**Background**

We are a start-up building outdoor shade canopies that are rearranged from the air. Our first pilot sites need aircraft now. We need a six-rotor drone (hexacopter) with a gripper, delivered with one fibre-built canopy module that it picks up, carries and sets down among others.

**Goals**

- Carry 808 g and fly for 12 minutes with it, hovering on about 400 W.
- Each module covers at least 0.15 m² of canopy and joins its neighbours along its sides. One joined side alone must carry twice the module's weight.
- Joined modules share a 5 V supply and a data bus.
- The aircraft frees a module from one or two joined neighbours by flight alone.
- It picks up a module when it arrives up to 20 mm off in each direction and 2 degrees off in heading.
- A carried module stays held if the gripper loses power.

**Constraints**

- Two aircraft a year, each with one module.
- Parts and materials for both under €5,000. Nothing we buy may need a production run to pay for itself.
- At most 1,100 mm across the propellers, to fit the site's flight cage door.
- Take-off mass under 4 kg.
- Survives a level touch-down at 0.5 m/s with the rotors cut.
- Stands on level ground without a module.
- Runs on 14.8 V packs, which the sites already charge. Packs are changed without tools.
- Carries the site's optical tracker: 89 g, 1/4-20 socket with a locating pin beside it, free view upward and to all sides.
- The pilot can stop all rotors by radio, whatever the computer does.
- Dry weather only.

# The design

**Lift, span and current**

Piece by piece I estimate 2,870 g for the aircraft, and with 808 g for the load 3,678 g in all. That weighs 36 N, or 6 N a rotor. I want about three times that at the peak, because the aircraft also has to pull modules out of a canopy. A 35 mm outrunner of 680 rpm a volt on a 13 inch propeller gives 15.7 N at its peak, which is 2.6 times. It needs 0.12 N m in hover, against 0.2 rated and 0.3 peak.

With the motors 352.5 mm from the centre, neighbouring tips clear by 352.5 − 330 = 22.5 mm and the span is 1,035 mm. At the same clearance, 14 inch propellers need 1,112 mm and miss the door. 12 inch ones would give 17 N and shorten each arm by 25 mm, but they would hover on about 440 W. 12 minutes would then use 5.9 Ah, more than the pack holds. The 13 inch ones save about 8 % of hover power.

Hover takes about 410 W / 14.8 V = 27.7 A, so 12 minutes use 5.5 Ah. I take a 5.8 Ah pack. All motors at their rating draw 84 A, inside the battery plug's 90 A, and at their peak 129 A for seconds, inside its 180 A. That plug is also the main isolator.

**Arms and hub without carbon sheet**

The arms are bought carbon tube, 16 mm outside and 14 inside. At the hub's edge the peak thrust bends one with 15.7 N × 260 mm = 4.1 N m. On a section modulus of 166 mm³ that is 25 MPa, which is little for carbon.

The hub is two 2 mm plates, 20 mm apart. Carbon sheet would be stiffer, but the price aim decides for phenolic laminate, routed like all the decks, brackets and beams. The cost is margin: I estimate that the hub plates bear 17 N a rotor as a lasting load, against the 15.7 N peak. That is too close for an estimate: the plates must pass a load test or become thicker.

Two arms lie in milled aluminium clamps. The other four are bonded into printed nylon sockets and held further out by snap clips, which the closed plates keep from opening. Supply and pulse leads run inside the tubes to a controller under each motor. Nylon liners and bushes keep the leads off the plates' edges.

**Two a year**

No mould pays at this volume. Odd shapes are printed in PA12, flat ones routed, and the few that need metal are turned, milled or routed in aluminium, apart from steel latch pins and springs. Printing asks for thick walls at screws. Under each motor an aluminium plate spreads the screws' grip, so that it doesn't crush the nylon floor. Routing asks for relieved corners where square tabs enter square slots.

**A module that slides out upward**

Winding each module in fibre needs a winding frame and a cure for every shape. I use straight carbon rods from stock, bonded into printed hooks round a central star. A gluing frame, routed once, sets the shape. In plan the module is a 60 degree rhombus with its corners cut off. Opposite faces are 392 mm apart, so a cell of the canopy takes up 392² / sin 60° = 0.177 m².

The faces are upright, so a module can leave vertically. Driven catches would put a motor in every module, so I use magnets: six a face, sunk 1 mm. I estimate 36 N of pull and 20 N of shear a face. Six rolling-ball contacts meet flush pads for supply and data. On the pad side the balls run in a track with ramps, so they meet no edge.

**Holding without power**

A sling would let the module swing, which makes it hard to set down among others. A rigid gripper with electromagnets would drop the load when power fails. I choose four hooks under the airframe, each turned by a micro servo.

The module's top side bars hang on ledges in the hooks. Even on a slippery ledge the load's line passes about 21 mm to the closing side of the pin, so the weight pulls each hook onto its stop. A hook can't open until the module is lifted. When the aircraft settles, the module rises 5 mm to the gripper's rim, the hooks are free, and they swing 60 degrees. The servo then moves only the hook: under 15 g at 50 mm is 0.007 N m, against 0.06 rated. Switches report that the module is seated.

The worst pull comes when two faces are sheared off, with 50 N on a near hook. Straight down, that pull acts 39 mm from the pin, and the stop at 33 mm takes about 50 × 39 / 33 = 59 N.

The rim reaches over the neighbours' posts, so its underside is recessed 2 mm there.

**Finding the module and landing on it**

Two fins lead the module in along the gripper and four feet lead it in across, each over 25 mm. The feet are also the landing gear, with soles spanning 170 × 208 mm. Separate legs would have to reach down past a 240 mm high module.

The gripper hangs on four guide pins, and the springs round them allow 12 mm of travel. They go from 18 to 125 N, so they absorb (18 + 125) / 2 × 0.012 = 0.86 J. The springs stand between the gripper's beams and two arched brackets. The brackets hang on 10 mm carbon rails in rubber-lined hangers.

**Battery, tracker and order of work**

The battery sits on edge under the hub, near the centre of mass. It drops out through the rim's 138 mm opening with 4 mm to spare at each end. The right-hand servo and switch leads cross along the beams to keep that way clear. The tracker goes on top, on gel pads, above the propellers.

The rails go onto the lower hub plate first. The hub closes over the arms next, and its nuts are tightened before the distribution board covers the inner four. Then each motor is levelled and its cap tightened. Decks, brackets and gripper follow. The latches are set on a module as a gauge, and the propellers go on last.

**Check against the brief**

- Payload 808 g: met. Peak thrust is 94 N against 36 N; the module itself I estimate at 720 g.
- 12 minutes on 400 W: to be tested in flight. By estimate hover takes 410 W, and 410 / 14.8 × 0.2 = 5.5 Ah fits the 5.8 Ah pack. That is 96 % of it, which leaves little reserve, so a larger pack must be chosen.
- Span: met, 1,035 mm against 1,100 mm. Mass under 4 kg: not shown until it is weighed, as the estimated 3,678 g is only 8 % below.
- Canopy area: met. The cell takes up 0.177 m², but a panel that stops short of the joining faces and corners would shade only about 0.135 m². So between the edge struts four flaps, 252 mm long, run 18 mm further out, to 2 mm behind the faces. Less 0.001 m² for the longer slits, that makes 0.135 + 4 × 0.252 × 0.018 − 0.001 = 0.152 m².
- One side carries twice the weight: 20 N against 14 N by estimate; to be tested with the load at the module's own middle. That lies 107 mm along from the plates' middle, and the twist may use up the whole margin, so each magnet's share of the shear has to be worked out first.
- Freeing a module: to be tested. At one neighbour the rotors balance about 32 N against 20 N. At two a level pull falls short: with four rotors at 15.7 N and the far pair at 9 N together, 63 + 9 − 36 = 36 N stand against 40 N. So the computer needs a release routine, not in the model yet, that tilts the module off, far side first, and goes back to hover thrust once the tracker sees it come free. With no need to stay level, all six rotors lift 94 − 36 = 58 N at the module's middle, where two faces hold 40 N at most.
- Arrival 20 mm and 2 degrees off: the worst foot then needs about 23 of its 25 mm, so the reach is met. Seating is to be tested, since above a friction of about 0.5 a module may hang on the ramps, which would then have to be steeper.
- Held without power: met, as the load's line passes 21 mm to the closing side of the pins.
- Touch-down at 0.5 m/s: to be tested. At 2.87 kg it brings 0.36 J, plus 0.34 J of drop over the stroke, against 0.86 J. With a module underneath, the aircraft first drops another 5 mm onto it, which adds 0.14 J and leaves almost no margin: stiffer springs are needed.
- Standing without a module: met, on soles spanning 170 × 208 mm; it tips only at 34 degrees. Packs of 14.8 V: met, by four cells of 3.7 V. Battery change without tools: open. Straps and plug need none, but the module must be off and the aircraft held up, since the pack needs more room than the feet leave under the rim. A stand that isn't in the model yet must do the holding, so that nobody plugs in a pack with six propellers in his arms: two plywood uprights on a base board, 200 mm high and 410 mm apart, carry the rim's ends between raised cheeks. No pack goes in or out without it.
- Tracker: met, it is the highest part, its base 34 mm above the spinners, and its plate takes the 1/4-20 screw and the pin. Radio stop: met, the receiver's kill channel goes to the flight controller, not the computer, and cuts the pulses to all six speed controllers.
- Shared supply and data: to be tested. The six-pole contacts provide both, but they meet only if a module is set down within 1.6 mm sideways and 2.5 mm in height. Only the magnets centre it; if they fall short, the joining plates need guides.
- Cost: not costed. Laminate, stock rods, printing and the absence of moulds serve it, but all pieces must still be priced against the €5,000, and suppliers asked whether any, such as the contact strips, needs a production run.

Two more weak spots remain. I estimate the arms' natural frequencies near 52 and 130 Hz, with the rotors at about 66 Hz in hover, so vibration needs measuring. Their two blades pass at 2 × 66 = 132 Hz, right on the second, so the arms' stiffness must change. The frame is open and has no seals, which the dry-weather limit allows.

design.py (build123d, millimetres) builds the pieces and their assembly, and ends with product, the parts list, where each made piece names the folder of its shop programs. Its other words: bodies: what moves as one, the first standing still; joins: how the copies of a body hold; joints: a tree, each at 0 in the pose drawn; after: joints that move first; holds_by: the pair that keeps a setting, or hand, or load; lifted: off the floor for this move; stops: copies that meet at the end of a range; followers: pushed along until they touch; springs: their two ends; cables: drawn only; order: each copy with the way it comes from, and how far; show: about six seconds of the product at work; comes_out: pulls right out; yearly: how many are made in a year; spec: the ratings, loads, sizes and flows of such a product; drives: what moves each axis; tools: tool points with their payload; balances: it walks, flies, swims or balances. Part 1 of 3:

FILE: design.py
"""Six-rotor builder drone with a sprung gripper, carrying one canopy module."""

import math

from build123d import *


OWN_GRAMS, PAYLOAD_GRAMS = 2870, 808

# Rotors
SPAN = 1035
PROP_D = 330
MOTOR_R = (SPAN - PROP_D) / 2
ARM_Z = 389  # above the module's lower edge
PROP_BORE, PROP_HUB_D, PROP_HUB_H = 6, 14, 6  # M6 propeller seat
BLADE = [(5, 9, 12, 4, 0), (16, 13, 26, 2.8, 0.5), (34, 25, 24, 2.4, 0.5), (63, 31, 18, 2.2, 0.5), (95, 28, 13, 1.8, 1), (128, 21, 10, 1.3, 2), (152, 13, 8, 0.9, 3), (PROP_D / 2, 4, 7, 0.6, 3.5)]  # radius, chord, pitch angle, thickness, rise
PROP_ANGLES = [-8, 6, -14, 14, -12, 4]
SPINNER_D, SPINNER_H, SPINNER_TAP, SPINNER_DRILL, TOMMY_Z = 12, 24, 11, 14, 18.5
MOTOR_D, MOTOR_FOOT, MOTOR_RING, MOTOR_SEAT, MOTOR_STUD = 35, 4, 18.5, 31, 14
MOTOR_HOLES = [(8, 0), (0, 9.5), (-8, 0), (0, -9.5)]  # M3 motor foot, 16 and 19 apart
STATOR_D, MOTOR_BEARINGS = 28, (1.5, 15)

# Clearance and pilot holes
M2_FREE, M25_FREE, M3_FREE, M4_FREE = 2.4, 2.9, 3.4, 4.5
PILOT, LEG_PILOT = 1.7, 2.3  # for 2.2 and 2.9 thread-forming screws
RELIEF = 1.1  # corner relief for a 2 mm router bit
PLAY, BOND = 0.2, 0.3  # in routed and in printed pieces

# Arms and motor mounts
TUBE_D, TUBE_WALL, TUBE_L, TUBE_ROOT = 16, 1, 275, 46
TUBE_END = TUBE_ROOT + TUBE_L - MOTOR_R  # from the motor's axis
BARREL = (-67, -30)
BARREL_R, SPLIT, LUG_T = 10.5, 0.8, 3
LUGS = [(x, y) for x in (-62, -35) for y in (-12, 12)]
PAD = [(-33, 12), (-20, 20), (18, 21), (39, 11)]
PAD_TOP, PAD_FLOOR, PAD_RIM, PAD_WALL = 7, 3, -1, 2
ESC_L, ESC_W, ESC_H, ESC_X, ESC_TOP = 44, 24, 9, 4, -3
SADDLE_X, SADDLE_W, PHASE_X, SHAFT_ROOM = 14.5, 6, 27, 9
NECK_X, NECK_W = -18.5, 11  # the rib from the barrel runs out here
MOTOR_PLATE = (22, 28, 1.5)  # under the floor; it spreads the motor screws' grip to 7 MPa on the nylon
TIE_W, TIE_T = 2.5, 1

# Hub
HUB_T, HUB_GAP = 2, 20
HUB_LOW, HUB_TOP = ARM_Z - HUB_GAP / 2 - HUB_T, ARM_Z + HUB_GAP / 2 + HUB_T
HUB_EDGE = [(94, 19), (89, 25), (84, 50), (68, 68), (66, 76), (24, 100), (19, 96)]
HUB_SIDE_WINDOW = [(48, 33), (74, 33), (71, 48), (58, 62), (48, 52)]
HUB_END_WINDOW = [(6, 52), (11, 60), (11, 84)]
CLAMP_RS, CLAMP_W, CLAMP_L, CLAMP_BOLT, CLAMP_GAP = (50, 89), 6, 30, 11.5, 0.5
PIVOT_R, SOCKET_L, SOCKET_W = 26, 40, 21
CLIP_R, CLIP_W, CLIP_BOLTS, CLIP_MOUTH = 92, 8, (13, 22), 14.8  # the hub plates back its jaws, so the arms stay out
LEAD_R, LEAD_PITCH, LEAD_SLOT = 36, 3.5, 5  # where the arm leads rise
LINING, BUSH_WALL = 1.2, 0.9  # nylon between the supply leads and the plates' edges
LEG_BASE = 6
RAIL_X, RAIL_D, RAIL_Z = 30, 10, 367  # 10 mm payload rails at 60 mm centres
HANGER_W, HANGER_BOLT, HANGER_BAR, LINER_D, LINER_LIP = 6, 13.5, 4, 13, 1.5
PLUG_L, PLUG_LIP = 13, 1

# Decks
DECK_T, BOARD_T, BOARD_HOLE = 1.5, 1.6, 3.2
NUT_H, SPACER_T = 4, 0.5  # M3 lock nut and nylon washer
PDB_R, PDB_T, PDB_LIFT = 41, 2, NUT_H + SPACER_T  # the board stands on the arm roots' nuts, outside their grip
PDB_Z = HUB_TOP + PDB_LIFT
PDB_MAIN, PDB_GRIPPER = [(-5, -28.5), (5, -28.5)], [(2.5, -37.5), (-2.5, -37.5)]  # plus and minus pads
MAIN_HOLE, ARM_HOLE, FEED_HOLE = 4.4, 1.75, 1.6  # for wires up to 6, 1 and 0.75 mm2
MAIN_LEAD_D, MAIN_LEAD_R = 5.5, 17  # 6 mm2 silicone wire and its bends
PDB_SIGNAL, PDB_5V, PLUG_H = (0, 33), (-29, 17), 6
HEADER_PITCH, HEADER_BASE, HEADER_PIN, HOUSING_H = 2.54, 2.5, 0.64, 14  # 2.54 mm pin headers and the crimp housings on them
LOW_POST, MID_POST, TOP_POST = (22.5, 72, 22), (46, 50, 35), (39, 30, 18)  # x, y, length
LOW_DECK = HUB_TOP + LOW_POST[2]
MID_DECK = LOW_DECK + DECK_T + MID_POST[2]
TOP_DECK = MID_DECK + DECK_T + TOP_POST[2]
GEL_AT, GEL_SIZE = (29, 15), (22, 16, 9)
TRACKER_PLATE = TOP_DECK + DECK_T + GEL_SIZE[2]
TRACKER_PIN, TRACKER_PORT = 14, 25  # locating pin and USB accessory port in its base, behind the 1/4-20 socket
TRACKER_WALL = [(0, 0), (35, 0), (39, 8), (41, 22), (48, 38), (42, 44), (35, 43), (23, 19), (0, 19)]
TRACKER_VALLEY = [(19, 20), (40, 56)]
DAMPER_AT, DAMPER_H, DAMPER_HOLE = (31, 30), 8, 6
FC_PLATE = LOW_DECK + DECK_T + DAMPER_H
FC_SIZE = (50, 81, 15)
PC_SIZE, PC_HOLES, PC_LIFT = (56, 65), (24.5, 29), 3  # 58 x 49 computer hole pattern
BUTTON_Y, BUTTON_THREAD = -56, 12
AERIAL_X, AERIAL_D, AERIAL_L, HOLDER_T = 64, 5, 32, 4
RECEIVER_AT, RECEIVER_SIZE = (72, -30), (20, 34, 8)

# Under the hub
TRAY_POST, TRAY_L = (6, 38, 10), 94
TRAY_Z = HUB_LOW - TRAY_POST[2] - HUB_T
BATTERY, BATTERY_PAD, VOLTS = (40, 130, 53), 4, 14.8  # 2.2 g a cm3; it is changed from below, through the rim, with 4 mm to spare at each end
BATTERY_Z = TRAY_Z - BATTERY_PAD - BATTERY[2]
STRAP_Y, STRAP_W = 22, 20
SIDE_X, SIDE_POST, BOARD_DROP, SIDE_DROP = 55, (12, 26), 25, 50
SIDE_SIZE = (34, 62)
SIDE_DECK = HUB_LOW - SIDE_DROP - DECK_T
SERVO_PLUGS = [(-12.5, -16.5), (-12.5, 16.5), (12.5, -16.5), (12.5, 16.5)]  # on the gripper board
SWITCH_PLUGS, GRIPPER_FEED, GRIPPER_LINK = [(-12.5, -4.5), (-12.5, 4.5)], [(2.5, -27.5), (-2.5, -27.5)], (12.5, 0)
MAIN_PLUG, POWER_MODULE = (21, 22, 10), (17, 34, 10)
MAIN_DROP, MAIN_NOSE, MAIN_FLANGE, MAIN_SCREW = 3, (18, 10, 7), (37, 2.5, 13), 15  # XT90 panel socket, low enough for its plug to pass under the deck's screws
MAIN_Z = SIDE_DECK - MAIN_DROP - MAIN_PLUG[2] / 2

# Brackets and suspension
FRAME_Y, FRAME_T = 74, 2  # inner faces of brackets and beams
RAIL_L = 2 * (FRAME_Y - PLUG_LIP)
HANGER_Y = FRAME_Y - LINER_LIP - HANGER_W / 2
BRACKET_EDGE = [(66, 8), (122, -28), (122, -44), (72, -44), (68, -40)]  # from the rails' level
BRACKET_SHIELD = [(14, -1), (14, -13), (0, -29), (-14, -13), (-14, -1)]
BRACKET_WINDOWS = [[(44, 2), (62, 2), (82, -14), (82, -28), (68, -31), (44, -12)], [(8, -32), (21, -16), (38, -16), (55, -32)]]
SPRING_X, SPRING_OFF, SPRING_Z, SPRING_L, SPRING_D, SPRING_WIRE = 96, 6, 286, 38, 15, 1.4  # far enough off the beams for the stop washers to pass them at the guides' full play
SPRING_FREE, SPRING_COILS = 40, 7
SPRING_Y = FRAME_Y + FRAME_T + SPRING_OFF
TRAVEL, SLEEVE_D, LOW_SLEEVE, BUMP_T, GUIDE_PLAY = 12, 9.5, 10, 3, 1
SEAT_W, SEAT_H, SEAT_BOLT, SEAT_BOLT_Z, SEAT_BACK = 18, 13, 19, 7.5, 4
FOOT_H, FOOT_FLANGE, FOOT_SCREW = 12, 3, (6, -7.5)
GUIDE_D, GUIDE_TOP, GUIDE_TAP, GUIDE_DRILL = 5, 8, 7, 9.5
GUIDE_L = FOOT_H + SPRING_L + GUIDE_TOP

# Gripper; heights of its plates count from the rim's top
RIM_Z, PLATE_T = 245, 6
BEAM_Z = RIM_Z + PLATE_T
RIM_OUT, RIM_IN, RIM_PAD_Y, RIM_BOLT_Y = (221, 80), (211, 69), 58, 54
RIM_RECESS_X, RIM_RECESS_L, RIM_RECESS_H = 198, 20, 2  # in the rim's underside, over the end posts of a module's neighbours in the canopy
BEAM_END, BEAM_TOP_END, BEAM_TOE, BEAM_H = 218, 188, 13, 46
BEAM_WINDOWS = [[(184, 5), (212, 5), (212, 11), (189, 37), (184, 37)], [(3, 41), (64, 41), (64, 35), (9, 8), (3, 8)], [(64, 28), (64, 5), (18, 5)]]
LEAD_HOLE_D, GROMMET_BORE = 12, 9  # a servo's plug passes
RUN_X, RUN_Y, RUN_Z = 30, 72, 293.5  # where the leads are tied behind the top bars
BEAM_EYE, BEAM_TAB, LEAD_HOLE, BEAM_TIE = (100, 11), (198, 14, 4), (116, 29), (133, 33)
CROSS_XS, CROSS_H, CROSS_BOLTS, CROSS_TAB, EAR_Y = (77, 171), 44, (6, 38), (22, 18), 56
CROSS_TAP, CROSS_DRILL = 7, 9
TONGUE_Y, TONGUE_H, STOP_H = 57.5, 5, 13
LATCH_X, LATCH_Z, LATCH_SWING = 138, 261.5, 60
FIN_Y, FIN_T, FIN_TAB, FIN_TAB_Z = 46.5, 3, 10, (11, 3)  # pivot plates and fins
# Docking: two fins on the centre line lead the module's side bars in along x. Four feet straddle its cross rods, lead it in along y and square up its yaw.
# The ramps end steeply, so that they still drive when one side already rubs on the rim, up to a friction of 0.5. Without a module the aircraft stands on the feet, and tips at 34 degrees.
LEAD_IN, BAR_PLAY, ROD_PLAY, FIN_RISE = 25, 0.7, 0.5, 1
STEEP_ANGLE, FIN_STEEP, LEG_STEEP = 28, 15, 17  # the ramps' last part: its angle from upright, and its heights
STEEP = math.tan(math.radians(STEEP_ANGLE))
LEG_H, LEG_T, LEG_HEAD, LEG_SOLE, LEG_SCREW = 39.5, 6, (22, 8), (16, 13, 3), (7.5, 70.5)  # the feet
HOOK_Y, HOOK_T, HOOK_W, HOOK_SQUARE, PIN_D, PIN_L = 50.5, 4, 6.5, 7, 3, 120
SEAT_PLAY = 5  # the module hangs this far below the rim, so that the claws swing free once it is seated
CLAW_CLEAR, CLAW_POCKET, CLAW_END, LEDGE_ANGLE = 0.8, 2.2, 52, 60  # the bar hangs at 33 degrees under the pin, 19 short of the claw's end
FORK_H, SERVO_FRAME, SWITCH_SLOT = 3, (35, 18), 1.5  # the switch is set by this much each way

# Micro servo, 13 g
SERVO_CL = 22.8  # case length
SERVO_W = 12.2  # case width
SERVO_EARS = 32.3  # length over the ears
SERVO_ET = 2.5  # ear thickness
SERVO_HX = 27.8  # pitch of the ear holes along the case
SERVO_HY = 0  # pitch of the ear holes across the case; 0 if one hole an ear
SERVO_HOLE = 2  # ear hole
SERVO_UP = 6.8  # case top above the ears' underside
SERVO_DOWN = 15.9  # case bottom below the ears' underside
SERVO_AX = 6.1  # output's axis from the nearer end of the case
SERVO_BOSS = 11.6  # collar round the output, diameter
SERVO_BH = 4  # collar's height
SERVO_GEAR = 5.6  # second round cover beside the collar, diameter
SERVO_SPLINE = 4.8  # output spline's outer diameter
SERVO_TEETH = 21  # spline teeth
SERVO_SH = 3  # spline's height above the collar
SERVO_SCREW = 2  # horn screw's thread
SERVO_WIRE = 1.1  # width of one wire in the flat lead
SERVO_TIE, SERVO_TIE_IN = 2.4, 1.9  # heads of the four case screws, and how far inside the corners
SERVO_MID = SERVO_AX - SERVO_CL / 2
HORN_TOP, HORN_H, HORN_L, HORN_T, HORN_W, HORN_TAPER = 15, 3.7, 15, 1.5, 5.2, 0.14
SERVO_Y = FRAME_Y + FRAME_T + SERVO_ET

# Seat switch
SWITCH_HX = -8.6  # lever's hinge along x
SWITCH_HY = 7.6  # lever's hinge above the mounting holes
SWITCH_REACH = 16  # lever's length from its hinge
SWITCH_LIFT = 12.5  # lever's slope at rest
SWITCH_WIDE = 3.6  # lever width
SWITCH_ROLLER = 0  # roller diameter, 0 for a plain lever
SWITCH_RISE = 0  # roller's axis above the lever
SWITCH_L = 19.8  # case length
SWITCH_H = 10.2  # case height
SWITCH_T = 6.4  # case thickness
SWITCH_BELOW = 2.9  # mounting holes above the case's foot
SWITCH_PITCH = 9.5  # between the mounting holes
SWITCH_HOLE = 2.35  # mounting hole
SWITCH_PX = -2.5  # plunger from the middle, along x
SWITCH_PD = 2  # plunger diameter
SWITCH_TX = [-8, 0.8, 8]  # terminals along x
SWITCH_TERM_W = 3.2  # terminal width
SWITCH_TERM_L = 6.4  # terminal length
SWITCH_TERM_T = 0.5  # terminal thickness
SWITCH_EYE = 1.6  # hole in the terminal, 0 for none
SWITCH_SEATED, SWITCH_SWING = 8.7, 10.5  # midway between switching at 9.14 and its stop at 8.31

# Module; each joining face has x along it, y inward and z up
FACE_D, FACE_SHIFT, FACE_ANGLE, NODE_Y = 196, 107, 60, 11
POST_U, POST_D, TOP_Z, BAR_Z, KNEE_Z = 141, 9.6, 236, 214, 208
SPOKE_U, SPOKE_Z, FOOT_U, FOOT_Z, STAR_Z = 47, 231, 56, 23, 126
STRUT_D, ROD_D, SOCKET_WALL = 4, 3.5, 1.9
CROSS_ROD_D, CRADLE_L = 5, 20  # two tubes under the rim, from side post to side post
STAR_R, STAR_T, STAR_SEAT, STAR_REACH, STAR_POST, STAR_DROP, STAR_BOARD_R = 22, 6, 14, 24, 13, 14, 17
NODE_GAP, NODE_REACH, BAR_PAST = 6, 15, 2
UPPER_U, UPPER_Z, LOWER_Z, WEB_T = 95, 221, 18, 3
UPPER_EDGE = [(50, 17), (-40, 17), (-49, 11), (-49, -1), (-35, -17), (50, -17)]
UPPER_MAGNETS, UPPER_SCREWS, UPPER_MAGNET_D = [(-23, 4), (25, 4)], [(41, 9), (41, -12.5), (-40, 8)], 20
LOWER_EDGE = [(47, 18), (57, 2), (47, -18)]
LOWER_MAGNETS, LOWER_SCREWS, LOWER_MAGNET_D = [(-31, 7), (31, 7)], [(48, 0), (-48, 0), (0, -11.5)], 15
HEAD_SINK, PORT, PORT_Z = 2.2, (28, 11), 6.5
# N35 magnets, 2 mm apart across a joint: a face pulls with 36 N and shears at 20 N, three times a module's weight.
# The rotors have 32 N to spare at one face and 36 N between two, so from two neighbours the module is tilted off.
MAGNET_T, MAGNET_SINK = 1.5, 1
STRIP, STRIP_Z, STRIP_PITCH, BALL_D, BALL_OUT = (26, 5), -4.5, 4, 2.3, 0.6  # six rolling-ball contacts under the port; their pads allow 1.6 mm sideways and 2.5 in height
TRACK_DEPTH, TRACK_RAMP = 0.8, 3  # on the far faces the balls run free in a track, and climb 15 degree ramps onto the pads
PANEL_Z, PANEL_T, PANEL_IN, PANEL_TIE, SLIT_W, SLIT_TIE = 198, 0.8, 5, 11, 4.5, 6
PANEL_D, TIE_SIDE, TIE_END = 176, 36, 18
PANEL_FLAP, PANEL_GAP = 252, 2  # between the edge struts the panel runs out to this gap behind each joining face
HARNESS_AT = (8, 10.5)  # on the module board

UP = (Align.CENTER, Align.CENTER, Align.MIN)
DOWN = (Align.CENTER, Align.CENTER, Align.MAX)
FLIP = Rot(180, 0, 0)
CORNERS = [(1, -1), (1, 1), (-1, -1), (-1, 1)]


def four(x, y, *_):
    return [(a * x, b * y) for a, b in CORNERS]


def polar(r, angle, across=0):
    return tuple(Vector(r, across).rotate(Axis.Z, angle))[:2]


def both_sides(points):
    return points + [(-x, y) for x, y in points[::-1]]


def all_round(points):
    half = both_sides(points)
    return half + [(x, -y) for x, y in half[::-1]]


def along(start, end):
    return Location(Plane(start, z_dir=Vector(end) - Vector(start)))


def facing(at, x_dir, z_dir):
    return Location(Plane(at, x_dir=x_dir, z_dir=z_dir))


# Places of the arms and of what holds them
ARMS = [Pos(0, 0, ARM_Z) * Rot(0, 0, 60 * k) for k in range(6)]
MOUNTS = [arm * Pos(MOTOR_R, 0, 0) for arm in ARMS]
MOTORS = [mount * Pos(0, 0, PAD_TOP) for mount in MOUNTS]
ROTORS = [motor * Rot(0, 0, angle - 60 * k) for k, (motor, angle) in enumerate(zip(MOTORS, PROP_ANGLES))]
CLAMPED, BLACK_ARMS, RED_ARMS, SOCKETED = (0, 3), (0, 3, 4, 5), (1, 2), (1, 2, 4, 5)
CLIP_HAND = {1: 1, 2: -1, 4: 1, 5: -1}
CLAMP_HOLES = [polar(r, 60 * k, y) for r in CLAMP_RS for k in CLAMPED for y in (-CLAMP_BOLT, CLAMP_BOLT)]
CLIP_HOLES = [polar(CLIP_R, 60 * k, CLIP_HAND[k] * y) for k in SOCKETED for y in CLIP_BOLTS]
PIVOT_HOLES = [polar(PIVOT_R, 60 * k) for k in SOCKETED]
HANGER_HOLES = [(x + s * HANGER_BOLT, y) for x, y in four(RAIL_X, HANGER_Y) for s in (-1, 1)]
BOARD_HOLES, SIDE_HOLES = ([(s * SIDE_X + x, y) for x, y in four(*SIDE_POST)] for s in (-1, 1))

# Places in the module: the near right face, the far left, the near left, the far right
FACES = [(Rot(0, 0, hand * FACE_ANGLE + turn) * Pos(-hand * FACE_SHIFT, -FACE_D, 0), hand) for hand in (1, -1) for turn in (0, 180)]
STAR = Vector(0, 0, STAR_Z)


def node(face, u, z, y=NODE_Y):
    return (FACES[face][0] * Pos(FACES[face][1] * u, y, z)).position


SIDE_BAR_X, SIDE_BAR_Y = node(0, POST_U, 0).X, -node(0, POST_U, 0).Y
END_BAR_X, END_BAR_Y = node(0, -POST_U, 0).X, -node(0, -POST_U, 0).Y
SPOKES = [(SPOKE_U, SPOKE_Z), (-SPOKE_U, SPOKE_Z), (FOOT_U, FOOT_Z), (-FOOT_U, FOOT_Z)]
BAR_WAYS = {1: Vector(*polar(1, 90 - FACE_ANGLE)), -1: Vector(*polar(1, 180 - FACE_ANGLE))}  # side and end bars, seen from a face
CLAW_R = math.hypot(SIDE_BAR_X + BAR_PLAY - LATCH_X, LATCH_Z - TOP_Z - SEAT_PLAY) + STRUT_D / 2 + CLAW_CLEAR
LEDGE = Vector(SIDE_BAR_X - LATCH_X, TOP_Z - LATCH_Z).dot(Vector(*polar(1, -LEDGE_ANGLE))) + STRUT_D / 2  # from the pin to the ledge's plane
SWITCH_Z = TOP_Z + STRUT_D / 2 + SEAT_PLAY + SWITCH_SEATED
SLITS = [(math.degrees(math.atan2(p.Y, p.X)), math.hypot(p.X, p.Y)) for p in (node(f, u, 0) for f in range(4) for u in (SPOKE_U, -SPOKE_U))]
SLIT_TIE_AT = 0.88  # of the way from the middle to a spoke's hook


def outline(points, radius=0):
    """A polygon with rounded corners."""
    turning = sum(a[0] * b[1] - a[1] * b[0] for a, b in zip(points, points[1:] + points[:1]))
    with BuildSketch() as shape:
        Polygon(*(points if turning > 0 else points[::-1]), align=None)
        if radius:
            fillet(shape.vertices(), radius)
    return shape.sketch


def mortise(width, height):
    """A slot for a square tab, with its corners relieved."""
    with BuildSketch() as shape:
        Rectangle(width + PLAY, height + PLAY)
        with GridLocations(width + PLAY - 1.4 * RELIEF, height + PLAY - 1.4 * RELIEF, 2, 2):
            Circle(RELIEF)
    return shape.sketch


def grown(sketch, by):
    with BuildSketch() as shape:
        add(sketch)
        offset(amount=by)
    return shape.sketch


def holes(points, d):
    with Locations(*points):
        Circle(d / 2, mode=Mode.SUBTRACT)


def peg(start, way, d, length, mode=Mode.ADD):
    with Locations(Plane(start, z_dir=way)):
        Cylinder(d / 2, length, align=UP, mode=mode)


def bore(start, way, d, length):
    peg(start, way, d, length, Mode.SUBTRACT)


def stock(d, length, wall=0):
    """A rod or tube along z."""
    with BuildPart() as rod:
        with BuildSketch():
            Circle(d / 2)
            if wall:
                Circle(d / 2 - wall, mode=Mode.SUBTRACT)
        extrude(amount=length)
    return rod.part


# ---------------------------------------------------------------- hub and arms


def hub_blank():
    with BuildSketch() as plate:
        add(outline(all_round(HUB_EDGE), 2))
        Circle(17, mode=Mode.SUBTRACT)
        for a, b in CORNERS:
            add(outline([(a * x, b * y) for x, y in HUB_SIDE_WINDOW], 3), mode=Mode.SUBTRACT)
        with PolarLocations(0, 2):
            add(outline(both_sides(HUB_END_WINDOW), 3), mode=Mode.SUBTRACT)
        holes(CLAMP_HOLES + CLIP_HOLES + PIVOT_HOLES, M3_FREE)
    return plate.sketch


def make_lower_hub_plate():
    with BuildPart() as plate:
        with BuildSketch():
            add(hub_blank())
            holes(HANGER_HOLES + BOARD_HOLES + SIDE_HOLES + four(*TRAY_POST), M3_FREE)
        extrude(amount=HUB_T)
    return plate.part


def make_upper_hub_plate():
    with BuildPart() as plate:
        with BuildSketch():
            add(hub_blank())
            holes(four(*LOW_POST), M3_FREE)
            with PolarLocations(LEAD_R, 6):
                SlotCenterToCenter(2 * LEAD_PITCH, LEAD_SLOT, rotation=90, mode=Mode.SUBTRACT)  # lead slots
        extrude(amount=HUB_T)
    return plate.part


def make_window_liner():
    """Lines a side window through both hub plates, and is shut in between them."""
    window, reach = outline(HUB_SIDE_WINDOW, 3), HUB_GAP / 2 + HUB_T + 1
    with BuildPart() as liner:
        extrude(grown(window, -PLAY), amount=reach, both=True)
        for z in (-HUB_GAP / 2 + PLAY / 2, HUB_GAP / 2 - PLAY / 2 - HUB_T):
            extrude(Pos(0, 0, z) * grown(window, 1), amount=HUB_T)
        extrude(grown(window, -PLAY - LINING), amount=reach, both=True, mode=Mode.SUBTRACT)
        ends = liner.edges().group_by(Axis.Z)
        chamfer(ends[0] + ends[-1], 0.3)
    return liner.part


def make_lead_bush():
    """Lines a lead slot; the distribution board keeps it down. z = 0 is the upper plate's top."""
    with BuildPart() as bush:
        with BuildSketch():
            SlotCenterToCenter(2 * LEAD_PITCH, LEAD_SLOT - PLAY, rotation=90)
        extrude(amount=-HUB_T)
        with BuildSketch():
            SlotCenterToCenter(2 * LEAD_PITCH, LEAD_SLOT + 2, rotation=90)
        extrude(amount=PDB_LIFT - PLAY)
        with BuildSketch():
            SlotCenterToCenter(2 * LEAD_PITCH, LEAD_SLOT - PLAY - 2 * BUSH_WALL, rotation=90)
        extrude(amount=PDB_LIFT, both=True, mode=Mode.SUBTRACT)
    return bush.part


def make_arm_tube():
    return stock(TUBE_D, TUBE_L, TUBE_WALL)


def make_clamp_half():
    """Its back lies on z = 0, against a hub plate."""
    with BuildPart() as half:
        Box(CLAMP_W, CLAMP_L, (HUB_GAP - CLAMP_GAP) / 2, align=UP)
        bore((-CLAMP_W, 0, HUB_GAP / 2), (1, 0, 0), TUBE_D, 2 * CLAMP_W)
        for y in (-CLAMP_BOLT, CLAMP_BOLT):
            bore((0, y, 0), (0, 0, 1), M3_FREE, HUB_GAP)
    return half.part


def make_root_socket():
    seat = TUBE_ROOT - PIVOT_R
    with BuildPart() as socket:
        with BuildSketch():
            add(outline([(-4.5, -3), (6, -8.5), (14, -SOCKET_W / 2), (SOCKET_L, -SOCKET_W / 2), (SOCKET_L, SOCKET_W / 2), (14, SOCKET_W / 2), (6, 8.5), (-4.5, 3)], 2))
        extrude(amount=HUB_GAP / 2, both=True)
        bore((seat, 0, 0), (1, 0, 0), TUBE_D + BOND, SOCKET_L)
        chamfer(socket.edges().filter_by(GeomType.CIRCLE).group_by(Axis.X)[-1].sort_by(SortBy.RADIUS)[-1], 0.5)
        bore((seat - 4, 0, 0), (1, 0, 0), TUBE_D - 3, 5)
        with BuildSketch(Plane.XY.offset(-6)):  # the leads leave upward
            with Locations((12, 0)):
                RectangleRounded(13, 12, 2)
        extrude(amount=HUB_GAP, mode=Mode.SUBTRACT)
        bore((0, 0, -HUB_GAP), (0, 0, 1), M3_FREE, 2 * HUB_GAP)
    return socket.part


def make_arm_clip():
    with BuildPart() as clip:
        with BuildSketch(Plane.YZ):
            add(outline([(-6, -HUB_GAP / 2), (CLIP_BOLTS[1] + 4, -HUB_GAP / 2), (CLIP_BOLTS[1] + 4, HUB_GAP / 2), (-6, HUB_GAP / 2)]))
            Circle(TUBE_D / 2, mode=Mode.SUBTRACT)
            add(outline([(0, -CLIP_MOUTH / 2), (-3, -CLIP_MOUTH / 2), (-6, -8.5), (-12, -8.5), (-12, 8.5), (-6, 8.5), (-3, CLIP_MOUTH / 2), (0, CLIP_MOUTH / 2)]), mode=Mode.SUBTRACT)
        extrude(amount=CLIP_W / 2, both=True)
        for y in CLIP_BOLTS:
            bore((0, y, -HUB_GAP), (0, 0, 1), M3_FREE, 2 * HUB_GAP)
    return clip.part


def make_leg_seat():
    """An empty fork, for a landing leg when the gripper is off."""
    with BuildPart() as seat:
        with BuildSketch(Plane.XZ):
            add(outline([(-12, 0), (9, 0), (15, -14), (15, -23), (6, -23), (-12, -7)], 2))
            holes([(9, -17)], M3_FREE)
        extrude(amount=18, both=True)
        with Locations((10, 0, -LEG_BASE)):
            Box(36, 31, 25, align=DOWN, mode=Mode.SUBTRACT)
        for y in (-CLAMP_BOLT, CLAMP_BOLT):
            bore((0, y, 0), (0, 0, -1), M3_FREE, LEG_BASE)
    return seat.part


def barrel(way):
    """Half of the mount's tube clamp, above or below the split."""
    with BuildPart() as half:
        with BuildSketch(Plane.YZ.offset(BARREL[0])):
            add(outline(both_sides([(BARREL_R, way * SPLIT / 2), (BARREL_R, way * 5.5), (5.5, way * BARREL_R)])))
        extrude(amount=BARREL[1] - BARREL[0])
        chamfer(half.edges().filter_by(Axis.Y).group_by(Axis.Z)[-1 if way > 0 else 0], 2)
        for x, y in LUGS:
            peg((x, y, way * SPLIT / 2), (0, 0, way), 7, PAD_TOP - SPLIT / 2 if way > 0 else LUG_T)
    return half.part


def make_motor_mount():
    edge = PAD + [(x, -y) for x, y in PAD[::-1]]
    with BuildPart() as mount:
        with BuildSketch(Plane.XY.offset(PAD_RIM)):
            add(outline(edge, 5))
        extrude(amount=PAD_TOP - PAD_RIM)
        chamfer(mount.edges().group_by(Axis.Z)[-1], 1)
        with BuildSketch(Plane.XY.offset(PAD_RIM)):
            add(outline(edge, 5))
            offset(amount=-PAD_WALL)
            with Locations((-SADDLE_X - SADDLE_W / 2, 0)):  # the neck stays solid
                Rectangle(30, 50, align=(Align.MAX, Align.CENTER), mode=Mode.SUBTRACT)
        extrude(amount=PAD_TOP - PAD_FLOOR - PAD_RIM, mode=Mode.SUBTRACT)
        with Locations((BARREL[1] - 5, 0, SPLIT / 2)):
            Box(12, 50, 5, align=DOWN, mode=Mode.SUBTRACT)  # room for the cap
        with Locations((BARREL[1], 0, SPLIT / 2)):
            Box(NECK_X - BARREL[1], NECK_W, 5, align=(Align.MIN, Align.CENTER, Align.MAX), mode=Mode.SUBTRACT)  # for the supply leads
        add(barrel(1))
        with BuildSketch(Plane.XZ):
            add(outline([(BARREL[1] - 3, PAD_TOP - 1), (NECK_X, PAD_TOP - 1), (NECK_X, PAD_TOP + 0.5), (BARREL[1], BARREL_R), (BARREL[1] - 3, BARREL_R)]))
        extrude(amount=NECK_W / 2, both=True)
        for x in (-SADDLE_X, SADDLE_X):  # saddles for the controller, with a tunnel for each tie
            with Locations((x, 0, ESC_TOP)):
                Box(SADDLE_W, ESC_W, PAD_TOP - PAD_FLOOR - ESC_TOP, align=UP)
            with Locations((x, 0, 0)):
                Box(TIE_W + 0.5, ESC_W, TIE_T + 0.6, align=UP, mode=Mode.SUBTRACT)
        bore((TUBE_END, 0, 0), (-1, 0, 0), TUBE_D, 50)
        with BuildSketch():
            with Locations(*MOTOR_HOLES):
                Circle(M3_FREE / 2)
            Circle(SHAFT_ROOM / 2)
            with Locations((PHASE_X, 0)):
                RectangleRounded(10, 13, 2)  # for the phase leads
        extrude(amount=PAD_TOP, mode=Mode.SUBTRACT)
        for x, y in LUGS:
            bore((x, y, 0), (0, 0, 1), PILOT, PAD_TOP)
    return mount.part


def make_motor_plate():
    with BuildPart() as plate:
        with BuildSketch():
            RectangleRounded(*MOTOR_PLATE[:2], 4)
            holes(MOTOR_HOLES, M3_FREE)
            holes([(0, 0)], SHAFT_ROOM)
        extrude(amount=MOTOR_PLATE[2])
    return plate.part


def make_mount_cap():
    with BuildPart() as cap:
        add(barrel(-1))
        bore((TUBE_END, 0, 0), (-1, 0, 0), TUBE_D, 50)
        bore((TUBE_END, 0, 0), (1, 0, 0), TUBE_D - 3, 3)
        for x, y in LUGS:
            bore((x, y, 0), (0, 0, -1), M2_FREE, BARREL_R)
            bore((x, y, -SPLIT / 2 - LUG_T), (0, 0, -1), 4.6, BARREL_R)
    return cap.part


SPINNER_NOSE = [(SPINNER_D / 2, 9), (5.1, 16.5), (3, 22.5), (1.8, 23.5), (0, SPINNER_H)]  # ends and middles of its two arcs


def make_ccw_spinner_nut():
    with BuildPart() as nut:
        with BuildSketch(Plane.XZ):
            with BuildLine():
                Polyline((0, SPINNER_H), (0, 0), (SPINNER_D / 2, 0), SPINNER_NOSE[0])
                ThreePointArc(*SPINNER_NOSE[:3])
                ThreePointArc(*SPINNER_NOSE[2:])
            make_face()
        revolve(axis=Axis.Z)
        bore((0, 0, 0), (0, 0, 1), PROP_BORE, SPINNER_TAP)
        bore((0, 0, 0), (0, 0, 1), 5, SPINNER_DRILL - 1.5)
        with Locations((0, 0, SPINNER_DRILL - 1.5)):
            Cone(2.5, 0, 1.5, align=UP, mode=Mode.SUBTRACT)
        bore((0, -SPINNER_D, TOMMY_Z), (0, 1, 0), 2, 2 * SPINNER_D)  # for a tommy bar
    return nut.part


def make_cw_spinner_nut():
    """The same shape with a left-hand thread, so that the propeller's drag tightens it too."""
    return make_ccw_spinner_nut()


def make_rail_hanger():
    top = HUB_LOW - RAIL_Z
    with BuildPart() as hanger:
        with BuildSketch(Plane.XZ):
            Circle(LINER_D / 2 + 2)
            with Locations((0, top - HANGER_BAR / 2)):
                Rectangle(2 * HANGER_BOLT + 7, HANGER_BAR)
            Circle(LINER_D / 2, mode=Mode.SUBTRACT)
        extrude(amount=HANGER_W / 2, both=True)
        for x in (-HANGER_BOLT, HANGER_BOLT):
            bore((x, 0, 0), (0, 0, 1), M3_FREE, top)
    return hanger.part


def make_payload_rail():
    return stock(RAIL_D, RAIL_L, TUBE_WALL)


PLUG_D = RAIL_D - 2 * TUBE_WALL - 0.25


def make_rail_plug():
    with BuildPart() as plug:
        Cylinder(PLUG_D / 2, PLUG_L, align=UP)
        chamfer(plug.edges().group_by(Axis.Z)[-1], 0.5)
        Cylinder(RAIL_D / 2, PLUG_LIP, align=UP)
        bore((0, 0, 0), (0, 0, 1), 4, PLUG_L)
    return plug.part


# ---------------------------------------------------------------- decks


def make_lower_deck():
    x, y = RECEIVER_AT
    with BuildPart() as deck:
        with BuildSketch():
            add(outline([(63, -56), (63, y - 19), (x + 11, y - 19), (x + 11, y + 19), (63, y + 19), (63, 56), (30, 78), (-30, 78), (-63, 56), (-63, -56), (-30, -78), (30, -78)], 3))
            RectangleRounded(44, 70, 8, mode=Mode.SUBTRACT)
            with GridLocations(1, 114, 1, 2):
                RectangleRounded(30, 22, 5, mode=Mode.SUBTRACT)
            with GridLocations(96, 1, 2, 1):
                RectangleRounded(18, 74, 5, mode=Mode.SUBTRACT)
            holes(four(*LOW_POST) + four(*MID_POST), M3_FREE)
            holes(four(*DAMPER_AT), DAMPER_HOLE)
        extrude(amount=DECK_T)
    return deck.part


def make_controller_plate():
    with BuildPart() as plate:
        with BuildSketch():
            add(outline(all_round([(25, 20), (DAMPER_AT[0] + 6, 24), (DAMPER_AT[0] + 6, 36), (25, 40)]), 3))
            RectangleRounded(30, 54, 6, mode=Mode.SUBTRACT)
            holes(four(*DAMPER_AT), DAMPER_HOLE)
        extrude(amount=DECK_T)
    return plate.part


def make_computer_deck():
    with BuildPart() as deck:
        with BuildSketch():
            add(outline(all_round([(72, 52), (54, 68)]), 6))
            RectangleRounded(34, 46, 6, mode=Mode.SUBTRACT)
            with GridLocations(112, 1, 2, 1):
                RectangleRounded(18, 72, 5, mode=Mode.SUBTRACT)
            with Locations((0, 51)):
                RectangleRounded(56, 16, 5, mode=Mode.SUBTRACT)
            holes(four(*MID_POST) + four(*TOP_POST), M3_FREE)
            holes(four(*PC_HOLES), M25_FREE)
            holes([(0, BUTTON_Y)], BUTTON_THREAD + PLAY)
            holes([(AERIAL_X, -MID_POST[1])], AERIAL_D + PLAY)
        extrude(amount=DECK_T)
    return deck.part


def make_top_deck():
    with BuildPart() as deck:
        with BuildSketch():
            RectangleRounded(90, 72, 6)
            RectangleRounded(32, 54, 8, mode=Mode.SUBTRACT)
            with Locations((PC_HOLES[0] - 5, 0)):  # over the plug on the computer's header
                RectangleRounded(20, 13, 2, mode=Mode.SUBTRACT)
            holes(four(*TOP_POST), M3_FREE)
        extrude(amount=DECK_T)
    return deck.part


def make_tracker_plate():
    with BuildPart() as plate:
        with BuildSketch():
            add(outline(all_round([(47, 24), (24, 36)]), 5))
            holes([(0, 0)], 6.6)
            holes([(0, TRACKER_PIN)], M3_FREE)
            with GridLocations(1, 2 * TRACKER_PORT, 1, 2):
                SlotOverall(30, 10, mode=Mode.SUBTRACT)
        extrude(amount=DECK_T)
    return plate.part


def make_aerial_holder():
    reach = AERIAL_X - MID_POST[0]
    with BuildPart() as holder:
        with BuildSketch():
            with Locations((20, 0)):
                RectangleRounded(50, 14, 3)
        extrude(amount=HOLDER_T)
        with Locations((reach, 0, HOLDER_T)):
            Cylinder(6, 10, align=UP)
        fillet(holder.edges().group_by(Axis.Z)[-1], 5)
        with Locations((42, 0, HOLDER_T)):
            Box(4, 10, 3, align=UP)
        bore((0, 0, 0), (0, 0, 1), M3_FREE, HOLDER_T)
        bore((reach, 0, 0), (0, 0, 1), AERIAL_D + BOND, 8)
    return holder.part


def make_battery_tray():
    with BuildPart() as tray:
        with BuildSketch():
            RectangleRounded(BATTERY[0], TRAY_L, 5)
            holes(four(*TRAY_POST), M3_FREE)
        extrude(amount=HUB_T)
    return tray.part


def make_side_deck():
    with BuildPart() as deck:
        with BuildSketch():
            RectangleRounded(*SIDE_SIZE, 4)
            holes(four(*SIDE_POST), M3_FREE)
        extrude(amount=DECK_T)
    return deck.part


def make_socket_holder():
    """A sleeve for the battery socket, on the side deck's two rear screws; its origin is the middle of the socket's mouth."""
    width, length, high = MAIN_PLUG
    top, front = high / 2 + MAIN_DROP, MAIN_FLANGE[1]
    with BuildPart() as holder:
        with BuildSketch(Plane.XY.offset(top)):
            add(outline(both_sides([(MAIN_FLANGE[0] / 2, front), (MAIN_FLANGE[0] / 2, front + 8), (width / 2 + 2, front + 12), (width / 2 + 2, length)]), 1))
        extrude(amount=-top - high / 2 - 2)
        with BuildSketch(Plane.XY.offset(top)):
            with Locations((0, SIDE_POST[1] - 3)):
                RectangleRounded(2 * SIDE_POST[0] + 8, 14, 3)
        extrude(amount=PLAY - MAIN_DROP)
        Box(width + 2 * PLAY, 3 * length, high + 2 * PLAY, mode=Mode.SUBTRACT)
        for s in (-1, 1):
            bore((s * MAIN_SCREW, front, 0), (0, 1, 0), PILOT, 12)
            bore((s * SIDE_POST[0], SIDE_POST[1], top), (0, 0, -1), M3_FREE, MAIN_DROP)
    return holder.part


def make_distribution_board():
    with BuildPart() as board:
        with BuildSketch():
            Circle(PDB_R)
            holes(PIVOT_HOLES, BOARD_HOLE)
            holes(PDB_MAIN, MAIN_HOLE)
            holes([polar(LEAD_R, 60 * k, y) for k in range(6) for y in (-LEAD_PITCH, LEAD_PITCH)], ARM_HOLE)
            holes(PDB_GRIPPER, FEED_HOLE)
        extrude(amount=PDB_T)
    return board.part


def make_gripper_board():
    with BuildPart() as board:
        with BuildSketch():
            Rectangle(*SIDE_SIZE)
            holes(four(*SIDE_POST), BOARD_HOLE)
            holes(GRIPPER_FEED, FEED_HOLE)
        extrude(amount=BOARD_T)
    return board.part


# ---------------------------------------------------------------- suspension and gripper


def make_arch_bracket():
    seat = SPRING_Z + SPRING_L - RAIL_Z
    with BuildPart() as bracket:
        with BuildSketch():
            add(outline(both_sides(BRACKET_EDGE), 5))
            add(outline(BRACKET_SHIELD, 4), mode=Mode.SUBTRACT)
            for s in (-1, 1):
                for window in BRACKET_WINDOWS:
                    add(outline([(s * x, z) for x, z in window], 2.5), mode=Mode.SUBTRACT)
                with Locations((s * SPRING_X, seat)):
                    add(mortise(SEAT_W, 2 * SEAT_H), mode=Mode.SUBTRACT)
                holes([(s * SPRING_X + x, seat + SEAT_BOLT_Z) for x in (-SEAT_BOLT, SEAT_BOLT)], M3_FREE)
                holes([(s * RAIL_X, 0)], M4_FREE)
        extrude(amount=FRAME_T)
    return bracket.part


SPIGOT_D = SPRING_D - 2 * SPRING_WIRE - 0.8


def make_upper_spring_seat():
    """The spring bears on z = 0; the bracket lies towards +y."""
    back, sleeve = SPRING_OFF + FRAME_T, SPRING_L - LOW_SLEEVE - BUMP_T - TRAVEL
    with BuildPart() as seat:
        with BuildSketch():
            RectangleRounded(SEAT_W, 2 * back + 2, 3)
        extrude(amount=SEAT_H)
        with Locations((0, back + SEAT_BACK / 2, SEAT_BOLT_Z)):
            Box(2 * SEAT_BOLT + 10, SEAT_BACK, 10)
        peg((0, 0, 0), (0, 0, -1), SPIGOT_D, 2)
        peg((0, 0, 0), (0, 0, -1), SLEEVE_D, sleeve)
        bore((0, 0, GUIDE_TOP), (0, 0, -1), GUIDE_D + BOND, GUIDE_L)
        chamfer(seat.edges().group_by(Axis.Z)[0].sort_by(SortBy.RADIUS)[0], 0.4)
        bore((0, 0, 0), (0, 0, 1), M3_FREE, SEAT_H)
        for x in (-SEAT_BOLT, SEAT_BOLT):
            bore((x, back, SEAT_BOLT_Z), (0, 1, 0), M3_FREE, SEAT_BACK)
    return seat.part


def make_lower_spring_seat():
    with BuildPart() as seat:
        with BuildSketch():
            RectangleRounded(SEAT_W, 16, 5)
        extrude(amount=-FOOT_FLANGE)
        Box(SEAT_W, 2 * SPRING_OFF, FOOT_H, align=DOWN)
        peg((0, 0, 0), (0, 0, 1), SPIGOT_D, 2)
        peg((0, 0, 0), (0, 0, 1), SLEEVE_D, LOW_SLEEVE)
        bore((0, 0, -FOOT_H), (0, 0, 1), GUIDE_D + GUIDE_PLAY, GUIDE_L)
        chamfer(seat.edges().group_by(Axis.Z)[0].filter_by(GeomType.CIRCLE), 0.4)
        for x in (-FOOT_SCREW[0], FOOT_SCREW[0]):
            bore((x, SPRING_OFF, FOOT_SCREW[1]), (0, -1, 0), PILOT, 2 * SPRING_OFF)
    return seat.part


def make_guide_pin():
    with BuildPart() as pin:
        Cylinder(GUIDE_D / 2, GUIDE_L, align=UP)
        chamfer(pin.edges().filter_by(GeomType.CIRCLE), 0.3)
        for z, way in ((0, 1), (GUIDE_L, -1)):
            bore((0, 0, z), (0, 0, way), 3, GUIDE_TAP)
            bore((0, 0, z), (0, 0, way), 2.5, GUIDE_DRILL)
    return pin.part


def make_suspension_spring():
    return stock(SPRING_D, SPRING_L, SPRING_WIRE)


SERVO_EAR_XS = (-SERVO_HX / 2, SERVO_HX / 2)


def servo_window():
    RectangleRounded(SERVO_CL + 0.5, SERVO_W + 0.5, RELIEF, mode=Mode.SUBTRACT)


def make_gripper_beam():
    seat, axis = SPRING_Z - BEAM_Z, LATCH_Z - BEAM_Z
    with BuildPart() as beam:
        with BuildSketch():
            add(outline(both_sides([(BEAM_END, 0), (BEAM_END, BEAM_TOE), (BEAM_TOP_END, BEAM_H)]), 2))
            for s in (-1, 1):
                for window in BEAM_WINDOWS:
                    add(outline([(s * x, z) for x, z in window], 1.5), mode=Mode.SUBTRACT)
                with Locations((s * BEAM_TAB[0], 0)):
                    Rectangle(BEAM_TAB[1], 2 * BEAM_TAB[2])
                holes([(s * BEAM_TAB[0] + x * (BEAM_TAB[1] / 2 + RELIEF), 0) for x in (-1, 1)], 2 * RELIEF)
                with Locations((s * BEAM_EYE[0], BEAM_EYE[1])):
                    SlotOverall(21, 14, mode=Mode.SUBTRACT)
                with Locations((s * SPRING_X, seat - FOOT_FLANGE + BEAM_H / 2)):
                    add(mortise(SEAT_W, BEAM_H - PLAY), mode=Mode.SUBTRACT)
                holes([(s * SPRING_X + x, seat + FOOT_SCREW[1]) for x in (-FOOT_SCREW[0], FOOT_SCREW[0])], M2_FREE)
                with Locations((s * (LATCH_X + SERVO_MID), axis)):
                    servo_window()
                holes([(s * (LATCH_X + SERVO_MID) + x, axis) for x in SERVO_EAR_XS], 2.2)
                for x in CROSS_XS:
                    with Locations((s * x, CROSS_TAB[0])):
                        add(mortise(PLATE_T, CROSS_TAB[1]), mode=Mode.SUBTRACT)
                    holes([(s * x, z) for z in CROSS_BOLTS], M3_FREE)
                holes([(s * LEAD_HOLE[0], LEAD_HOLE[1])], LEAD_HOLE_D)
                holes([(s * BEAM_TIE[0], BEAM_TIE[1])], M3_FREE)
        extrude(amount=FRAME_T)
    return beam.part


def make_servo_frame():
    # Behind the beam, it takes the servo's screws
    with BuildPart() as frame:
        with BuildSketch():
            RectangleRounded(*SERVO_FRAME, 3)
            servo_window()
            holes([(x, 0) for x in SERVO_EAR_XS], 2)
        extrude(amount=PLATE_T)
    return frame.part


def cross_blank(waist, fin_z, tongue=False):
    """Two ears with tabs for the beams, and mortises for two pivot plates and a fin."""
    with BuildSketch() as blank:
        add(outline(both_sides([(FRAME_Y, 0), (FRAME_Y, CROSS_H), (EAR_Y, CROSS_H), (EAR_Y, waist)])))
        for s in (-1, 1):
            with Locations((s * FRAME_Y, CROSS_TAB[0])):
                Rectangle(2 * FRAME_T, CROSS_TAB[1])
            holes([(s * FRAME_Y, CROSS_TAB[0] + z * (CROSS_TAB[1] / 2 + RELIEF)) for z in (-1, 1)], 2 * RELIEF)
        if tongue:
            add(outline(both_sides([(TONGUE_Y, 1), (TONGUE_Y, 2 - TONGUE_H), (TONGUE_Y - 2, -TONGUE_H)])))
            holes([(s * (TONGUE_Y + RELIEF), 0) for s in (-1, 1)], 2 * RELIEF)
        with Locations(*[(s * (FIN_Y + FIN_T / 2), fin_z) for s in (-1, 0, 1)]):
            add(mortise(FIN_T, FIN_TAB), mode=Mode.SUBTRACT)
    return blank.sketch


CROSS_EDGE_HOLES = [((s * FRAME_Y, z, PLATE_T / 2), (-s, 0, 0)) for s in (-1, 1) for z in CROSS_BOLTS]
CROSS_FOOT_HOLES = [((s * RIM_BOLT_Y, 0, PLATE_T / 2), (0, 1, 0)) for s in (-1, 1)]
SWITCH_HOLES = [(s * SWITCH_PITCH / 2, SWITCH_Z - BEAM_Z) for s in (-1, 1)]


def make_inner_cross_plate():
    with BuildPart() as plate:
        with BuildSketch():
            add(cross_blank(22, FIN_TAB_Z[0]))
            with Locations((-24, 11), (24, 11)):
                SlotOverall(34, 12, mode=Mode.SUBTRACT)
        extrude(amount=PLATE_T)
        for at, way in CROSS_EDGE_HOLES + CROSS_FOOT_HOLES:
            bore(at, way, 3, CROSS_TAP)
            bore(at, way, 2.5, CROSS_DRILL)
    return plate.part


def make_outer_cross_plate():
    with BuildPart() as plate:
        with BuildSketch():
            add(cross_blank(STOP_H, FIN_TAB_Z[1], tongue=True))
            with Locations((-26, 4), (26, 4)):
                SlotOverall(30, 8, mode=Mode.SUBTRACT)
            with Locations(*SWITCH_HOLES):
                SlotCenterToCenter(2 * SWITCH_SLOT, M2_FREE, rotation=90, mode=Mode.SUBTRACT)
        extrude(amount=PLATE_T)
        for at, way in CROSS_EDGE_HOLES:
            bore(at, way, 3, CROSS_TAP)
            bore(at, way, 2.5, CROSS_DRILL)
    return plate.part


RIB_ENDS = (CROSS_XS[0] + PLATE_T / 2 - LATCH_X, CROSS_XS[1] - PLATE_T / 2 - LATCH_X)
RIB_FOOT = BEAM_Z - TONGUE_H - PLAY - LATCH_Z


def rib_blank(underside):
    """Spans from the inner to the outer cross plate, with a tab in each; the latch pin passes at its origin."""
    inner, outer = RIB_ENDS
    with BuildSketch() as blank:
        add(outline([(inner, 10), (inner, -9), *underside, (outer, RIB_FOOT), (outer, 2), (10, 10)]))
        for x, tab in zip(RIB_ENDS, FIN_TAB_Z):
            z = tab + BEAM_Z - LATCH_Z
            with Locations((x, z)):
                Rectangle(2 * PLATE_T, FIN_TAB)
            holes([(x, z + s * (FIN_TAB / 2 + RELIEF)) for s in (-1, 1)], 2 * RELIEF)
        with Locations((-31, 0.5)):
            SlotOverall(38, 8, mode=Mode.SUBTRACT)
        holes([(0, 0)], PIN_D + 0.1)
    return blank.sketch


def make_pivot_plate():
    with BuildPart() as plate:
        extrude(rib_blank([(0, -9), (RIB_ENDS[1] - 8, RIB_FOOT)]), amount=FIN_T)
    return plate.part

def make_docking_fin():
    """Its ramp leads a side bar in, to a flank that lies beside the bar whether the module is seated or hangs."""
    flank, knee, tip = SIDE_BAR_X - STRUT_D / 2 - BAR_PLAY - LATCH_X, TOP_Z - LATCH_Z, RIM_Z - LEG_H + FIN_RISE - LATCH_Z
    under = RIB_FOOT - 3  # the seat switch is set above this
    with BuildPart() as fin:
        with BuildSketch():
            add(rib_blank([(-18, -9), (flank - LEAD_IN - 8, tip), (flank - LEAD_IN, tip), (flank - STEEP * FIN_STEEP, knee - FIN_STEEP), (flank, knee), (flank, under), (RIB_ENDS[1], under)]))
            add(outline([(-8, -11), (22, -11), (24, -28), (8, -46)], 3), mode=Mode.SUBTRACT)
        extrude(amount=FIN_T)
    return fin.part


def make_guide_foot():
    """Under the rim, whose underside is z = 0; y counts from the gripper's middle."""
    flank = SIDE_BAR_Y + CROSS_ROD_D / 2 + ROD_PLAY
    heel = flank + LEAD_IN + LEG_SOLE[1]
    with BuildPart() as foot:
        with BuildSketch(Plane.YZ):
            add(outline([(flank, 0), (flank, -LEG_HEAD[1]), (flank + STEEP * LEG_STEEP, -LEG_HEAD[1] - LEG_STEEP), (flank + LEAD_IN, -LEG_H),
                         (heel, -LEG_H), (heel, LEG_SOLE[2] - LEG_H), (heel - 6, LEG_SOLE[2] - LEG_H), (RIM_OUT[1], -LEG_HEAD[1]), (RIM_OUT[1], 0)]))
        extrude(amount=LEG_T / 2, both=True)
        with BuildSketch():
            with Locations((0, (flank + RIM_OUT[1]) / 2)):
                RectangleRounded(LEG_HEAD[0], RIM_OUT[1] - flank, 3)
        extrude(amount=-LEG_HEAD[1])
        with BuildSketch(Plane.XY.offset(-LEG_H)):
            with Locations((0, heel - LEG_SOLE[1] / 2)):
                RectangleRounded(*LEG_SOLE[:2], 3)
        extrude(amount=LEG_SOLE[2])
        for s in (-1, 1):
            bore((s * LEG_SCREW[0], LEG_SCREW[1], 0), (0, 0, -1), LEG_PILOT, LEG_HEAD[1])
    return foot.part


LEG_HOLES = [(x + s * LEG_SCREW[0], y) for x, y in four(CROSS_XS[0], LEG_SCREW[1]) for s in (-1, 1)]


def make_gripper_rim():
    """Its underside is on top."""
    (x, y), inner, outer = RIM_IN, *CROSS_XS
    with BuildPart() as rim:
        with BuildSketch():
            RectangleRounded(2 * RIM_OUT[0], 2 * RIM_OUT[1], 4)
            opening = [(x, y), (outer + 15, y), (outer + 12, RIM_PAD_Y), (outer - 6, RIM_PAD_Y), (outer - 9, y), (inner + 14, y), (inner + 4, RIM_BOLT_Y - 5), (inner - 4, RIM_BOLT_Y - 5), (inner - 14, y)]
            add(outline(all_round(opening), 2), mode=Mode.SUBTRACT)
            holes(four(inner, RIM_BOLT_Y) + LEG_HOLES, M3_FREE)
            with Locations(*four(BEAM_TAB[0], FRAME_Y + FRAME_T / 2)):
                SlotOverall(BEAM_TAB[1] + 2, FRAME_T + PLAY, mode=Mode.SUBTRACT)
        extrude(amount=PLATE_T)
        with Locations((-RIM_RECESS_X, 0, PLATE_T), (RIM_RECESS_X, 0, PLATE_T)):
            Box(RIM_RECESS_L, 2 * RIM_OUT[1], RIM_RECESS_H, align=DOWN, mode=Mode.SUBTRACT)
    return rim.part


def make_latch_hook():
    """The bar hangs on a ledge in the claw, so that the load pulls the hook shut on its stop; the claw's end passes only a seated bar."""
    rest, back = BEAM_Z + STOP_H - LATCH_Z, CLAW_R + CLAW_POCKET
    outside, elbow = back + HOOK_W, (math.sqrt(back**2 - rest**2), rest)
    lip, root = (polar(r, math.degrees(math.acos(LEDGE / r)) - LEDGE_ANGLE) for r in (CLAW_R, back))
    with BuildPart() as hook:
        with BuildSketch() as side:
            with BuildLine():
                Polyline(elbow, (18, rest), polar(8, -60))
                ThreePointArc(polar(8, -60), (-8, 0), (0, 8))
                Line((0, 8), polar(outside, 11))
                RadiusArc(polar(outside, 11), polar(outside, -36), outside)
                Polyline(polar(outside, -36), polar(CLAW_R + 4.5, -CLAW_END - 3), polar(CLAW_R + 2, -CLAW_END - 5), polar(CLAW_R, -CLAW_END))
                RadiusArc(polar(CLAW_R, -CLAW_END), lip, -CLAW_R)
                Line(lip, root)
                RadiusArc(root, elbow, -back)
            make_face()
            fillet(side.vertices().filter_by(lambda v: v.X > 15 and v.Y > 0), 3)
            fillet(side.vertices().sort_by_distance((*root, 0))[0], 2)
            RectangleRounded(HOOK_SQUARE, HOOK_SQUARE, 1.6, mode=Mode.SUBTRACT)
        extrude(amount=HOOK_T)
    return hook.part


def horn_arm(length, play):
    return [(-x, s * (HORN_W - HORN_TAPER * x + play) / 2) for x, s in ((0, 1), (length, 1), (length, -1), (0, -1))]


def make_latch_coupler():
    """Runs on the pin; its square drives the hook and its fork takes the servo's horn. z = 0 is the hook's inner face."""
    horn = SERVO_Y - HORN_TOP - HOOK_Y
    with BuildPart() as coupler:
        with BuildSketch():
            RectangleRounded(HOOK_SQUARE - PLAY, HOOK_SQUARE - PLAY, 1.6)
        extrude(amount=HOOK_T)
        peg((0, 0, HOOK_T), (0, 0, 1), 11, horn + FORK_H - HOOK_T)
        with BuildSketch(Plane.XY.offset(horn - 2.5)):
            with Locations((-HORN_L / 2, 0)):
                SlotCenterToCenter(HORN_L - 5, 8)
        extrude(amount=2.5 + FORK_H)
        with BuildSketch(Plane.XY.offset(horn)):
            add(outline(horn_arm(HORN_L + 3, BOND)))
            Circle(3.8)
        extrude(amount=FORK_H, mode=Mode.SUBTRACT)
        bore((0, 0, horn), (0, 0, -1), 4.4, 1.3)
        bore((0, 0, 0), (0, 0, 1), PIN_D + BOND, PIN_L / 2 - HOOK_Y + 0.6)
        chamfer(coupler.edges().group_by(Axis.Z)[0].filter_by(GeomType.CIRCLE).sort_by(SortBy.LENGTH)[-1], 0.3)
    return coupler.part


def make_latch_pin():
    with BuildPart() as pin:
        Cylinder(PIN_D / 2, PIN_L, align=UP)
        chamfer(pin.edges().filter_by(GeomType.CIRCLE), 0.3)
    return pin.part


# ---------------------------------------------------------------- module
# The rods go in with slow epoxy. The module cures shut in the gluing frame, whose walls hold the twelve joining plates by their magnet seats: that sets its shape, not the sockets.


def joining_plate(edge, magnets, magnet_d, screws, port=False, sink=HEAD_SINK):
    """Its joining face is on top."""
    with BuildPart() as plate:
        with BuildSketch():
            add(outline(edge, 3))
            holes(screws, M2_FREE)
            if port:
                with Locations((0, PORT_Z)):
                    RectangleRounded(*PORT, 2, mode=Mode.SUBTRACT)
                with Locations((0, STRIP_Z)):
                    add(mortise(*STRIP), mode=Mode.SUBTRACT)
        extrude(amount=PLATE_T)
        for x, y in magnets:
            bore((x, y, PLATE_T), (0, 0, -1), magnet_d + PLAY, MAGNET_T + MAGNET_SINK)
        for x, y in screws:
            bore((x, y, PLATE_T), (0, 0, -1), 4.6, sink)
    return plate.part


def handed(points, hand):
    return [(hand * x, y) for x, y in points]


def make_right_joining_plate():
    return joining_plate(UPPER_EDGE, UPPER_MAGNETS, UPPER_MAGNET_D, UPPER_SCREWS)


def make_left_joining_plate():
    with BuildPart() as plate:
        add(mirror(make_right_joining_plate(), Plane.YZ, mode=Mode.PRIVATE))
    return plate.part


def make_lower_joining_plate():
    return joining_plate(both_sides(LOWER_EDGE), LOWER_MAGNETS, LOWER_MAGNET_D, LOWER_SCREWS, port=True)


TRACK_LAND = STRIP[1] / 2 + PLAY


def make_pad_joining_plate():
    """The far faces' lower plate. A neighbour's contact balls slide up or down its track without meeting an edge."""
    with BuildPart() as plate:
        add(joining_plate(both_sides(LOWER_EDGE), LOWER_MAGNETS, LOWER_MAGNET_D, LOWER_SCREWS, port=True, sink=HEAD_SINK + TRACK_DEPTH))
        with BuildSketch(Plane.YZ):
            for s in (-1, 1):
                add(outline([(STRIP_Z + s * y, PLATE_T - depth) for y, depth in ((TRACK_LAND, 0), (TRACK_LAND + TRACK_RAMP, TRACK_DEPTH), (30, TRACK_DEPTH), (30, 0))]))
        extrude(amount=PORT[0] / 2, both=True, mode=Mode.SUBTRACT)
    return plate.part


def socket_boss(start, way, d, length=NODE_REACH):
    peg(start, way, d + 2 * SOCKET_WALL, length)


def rod_way(start, way, d):
    """A hole right through, so that the rod can slide in from outside."""
    bore(start - way.normalized() * 30, way, d + BOND, 60)
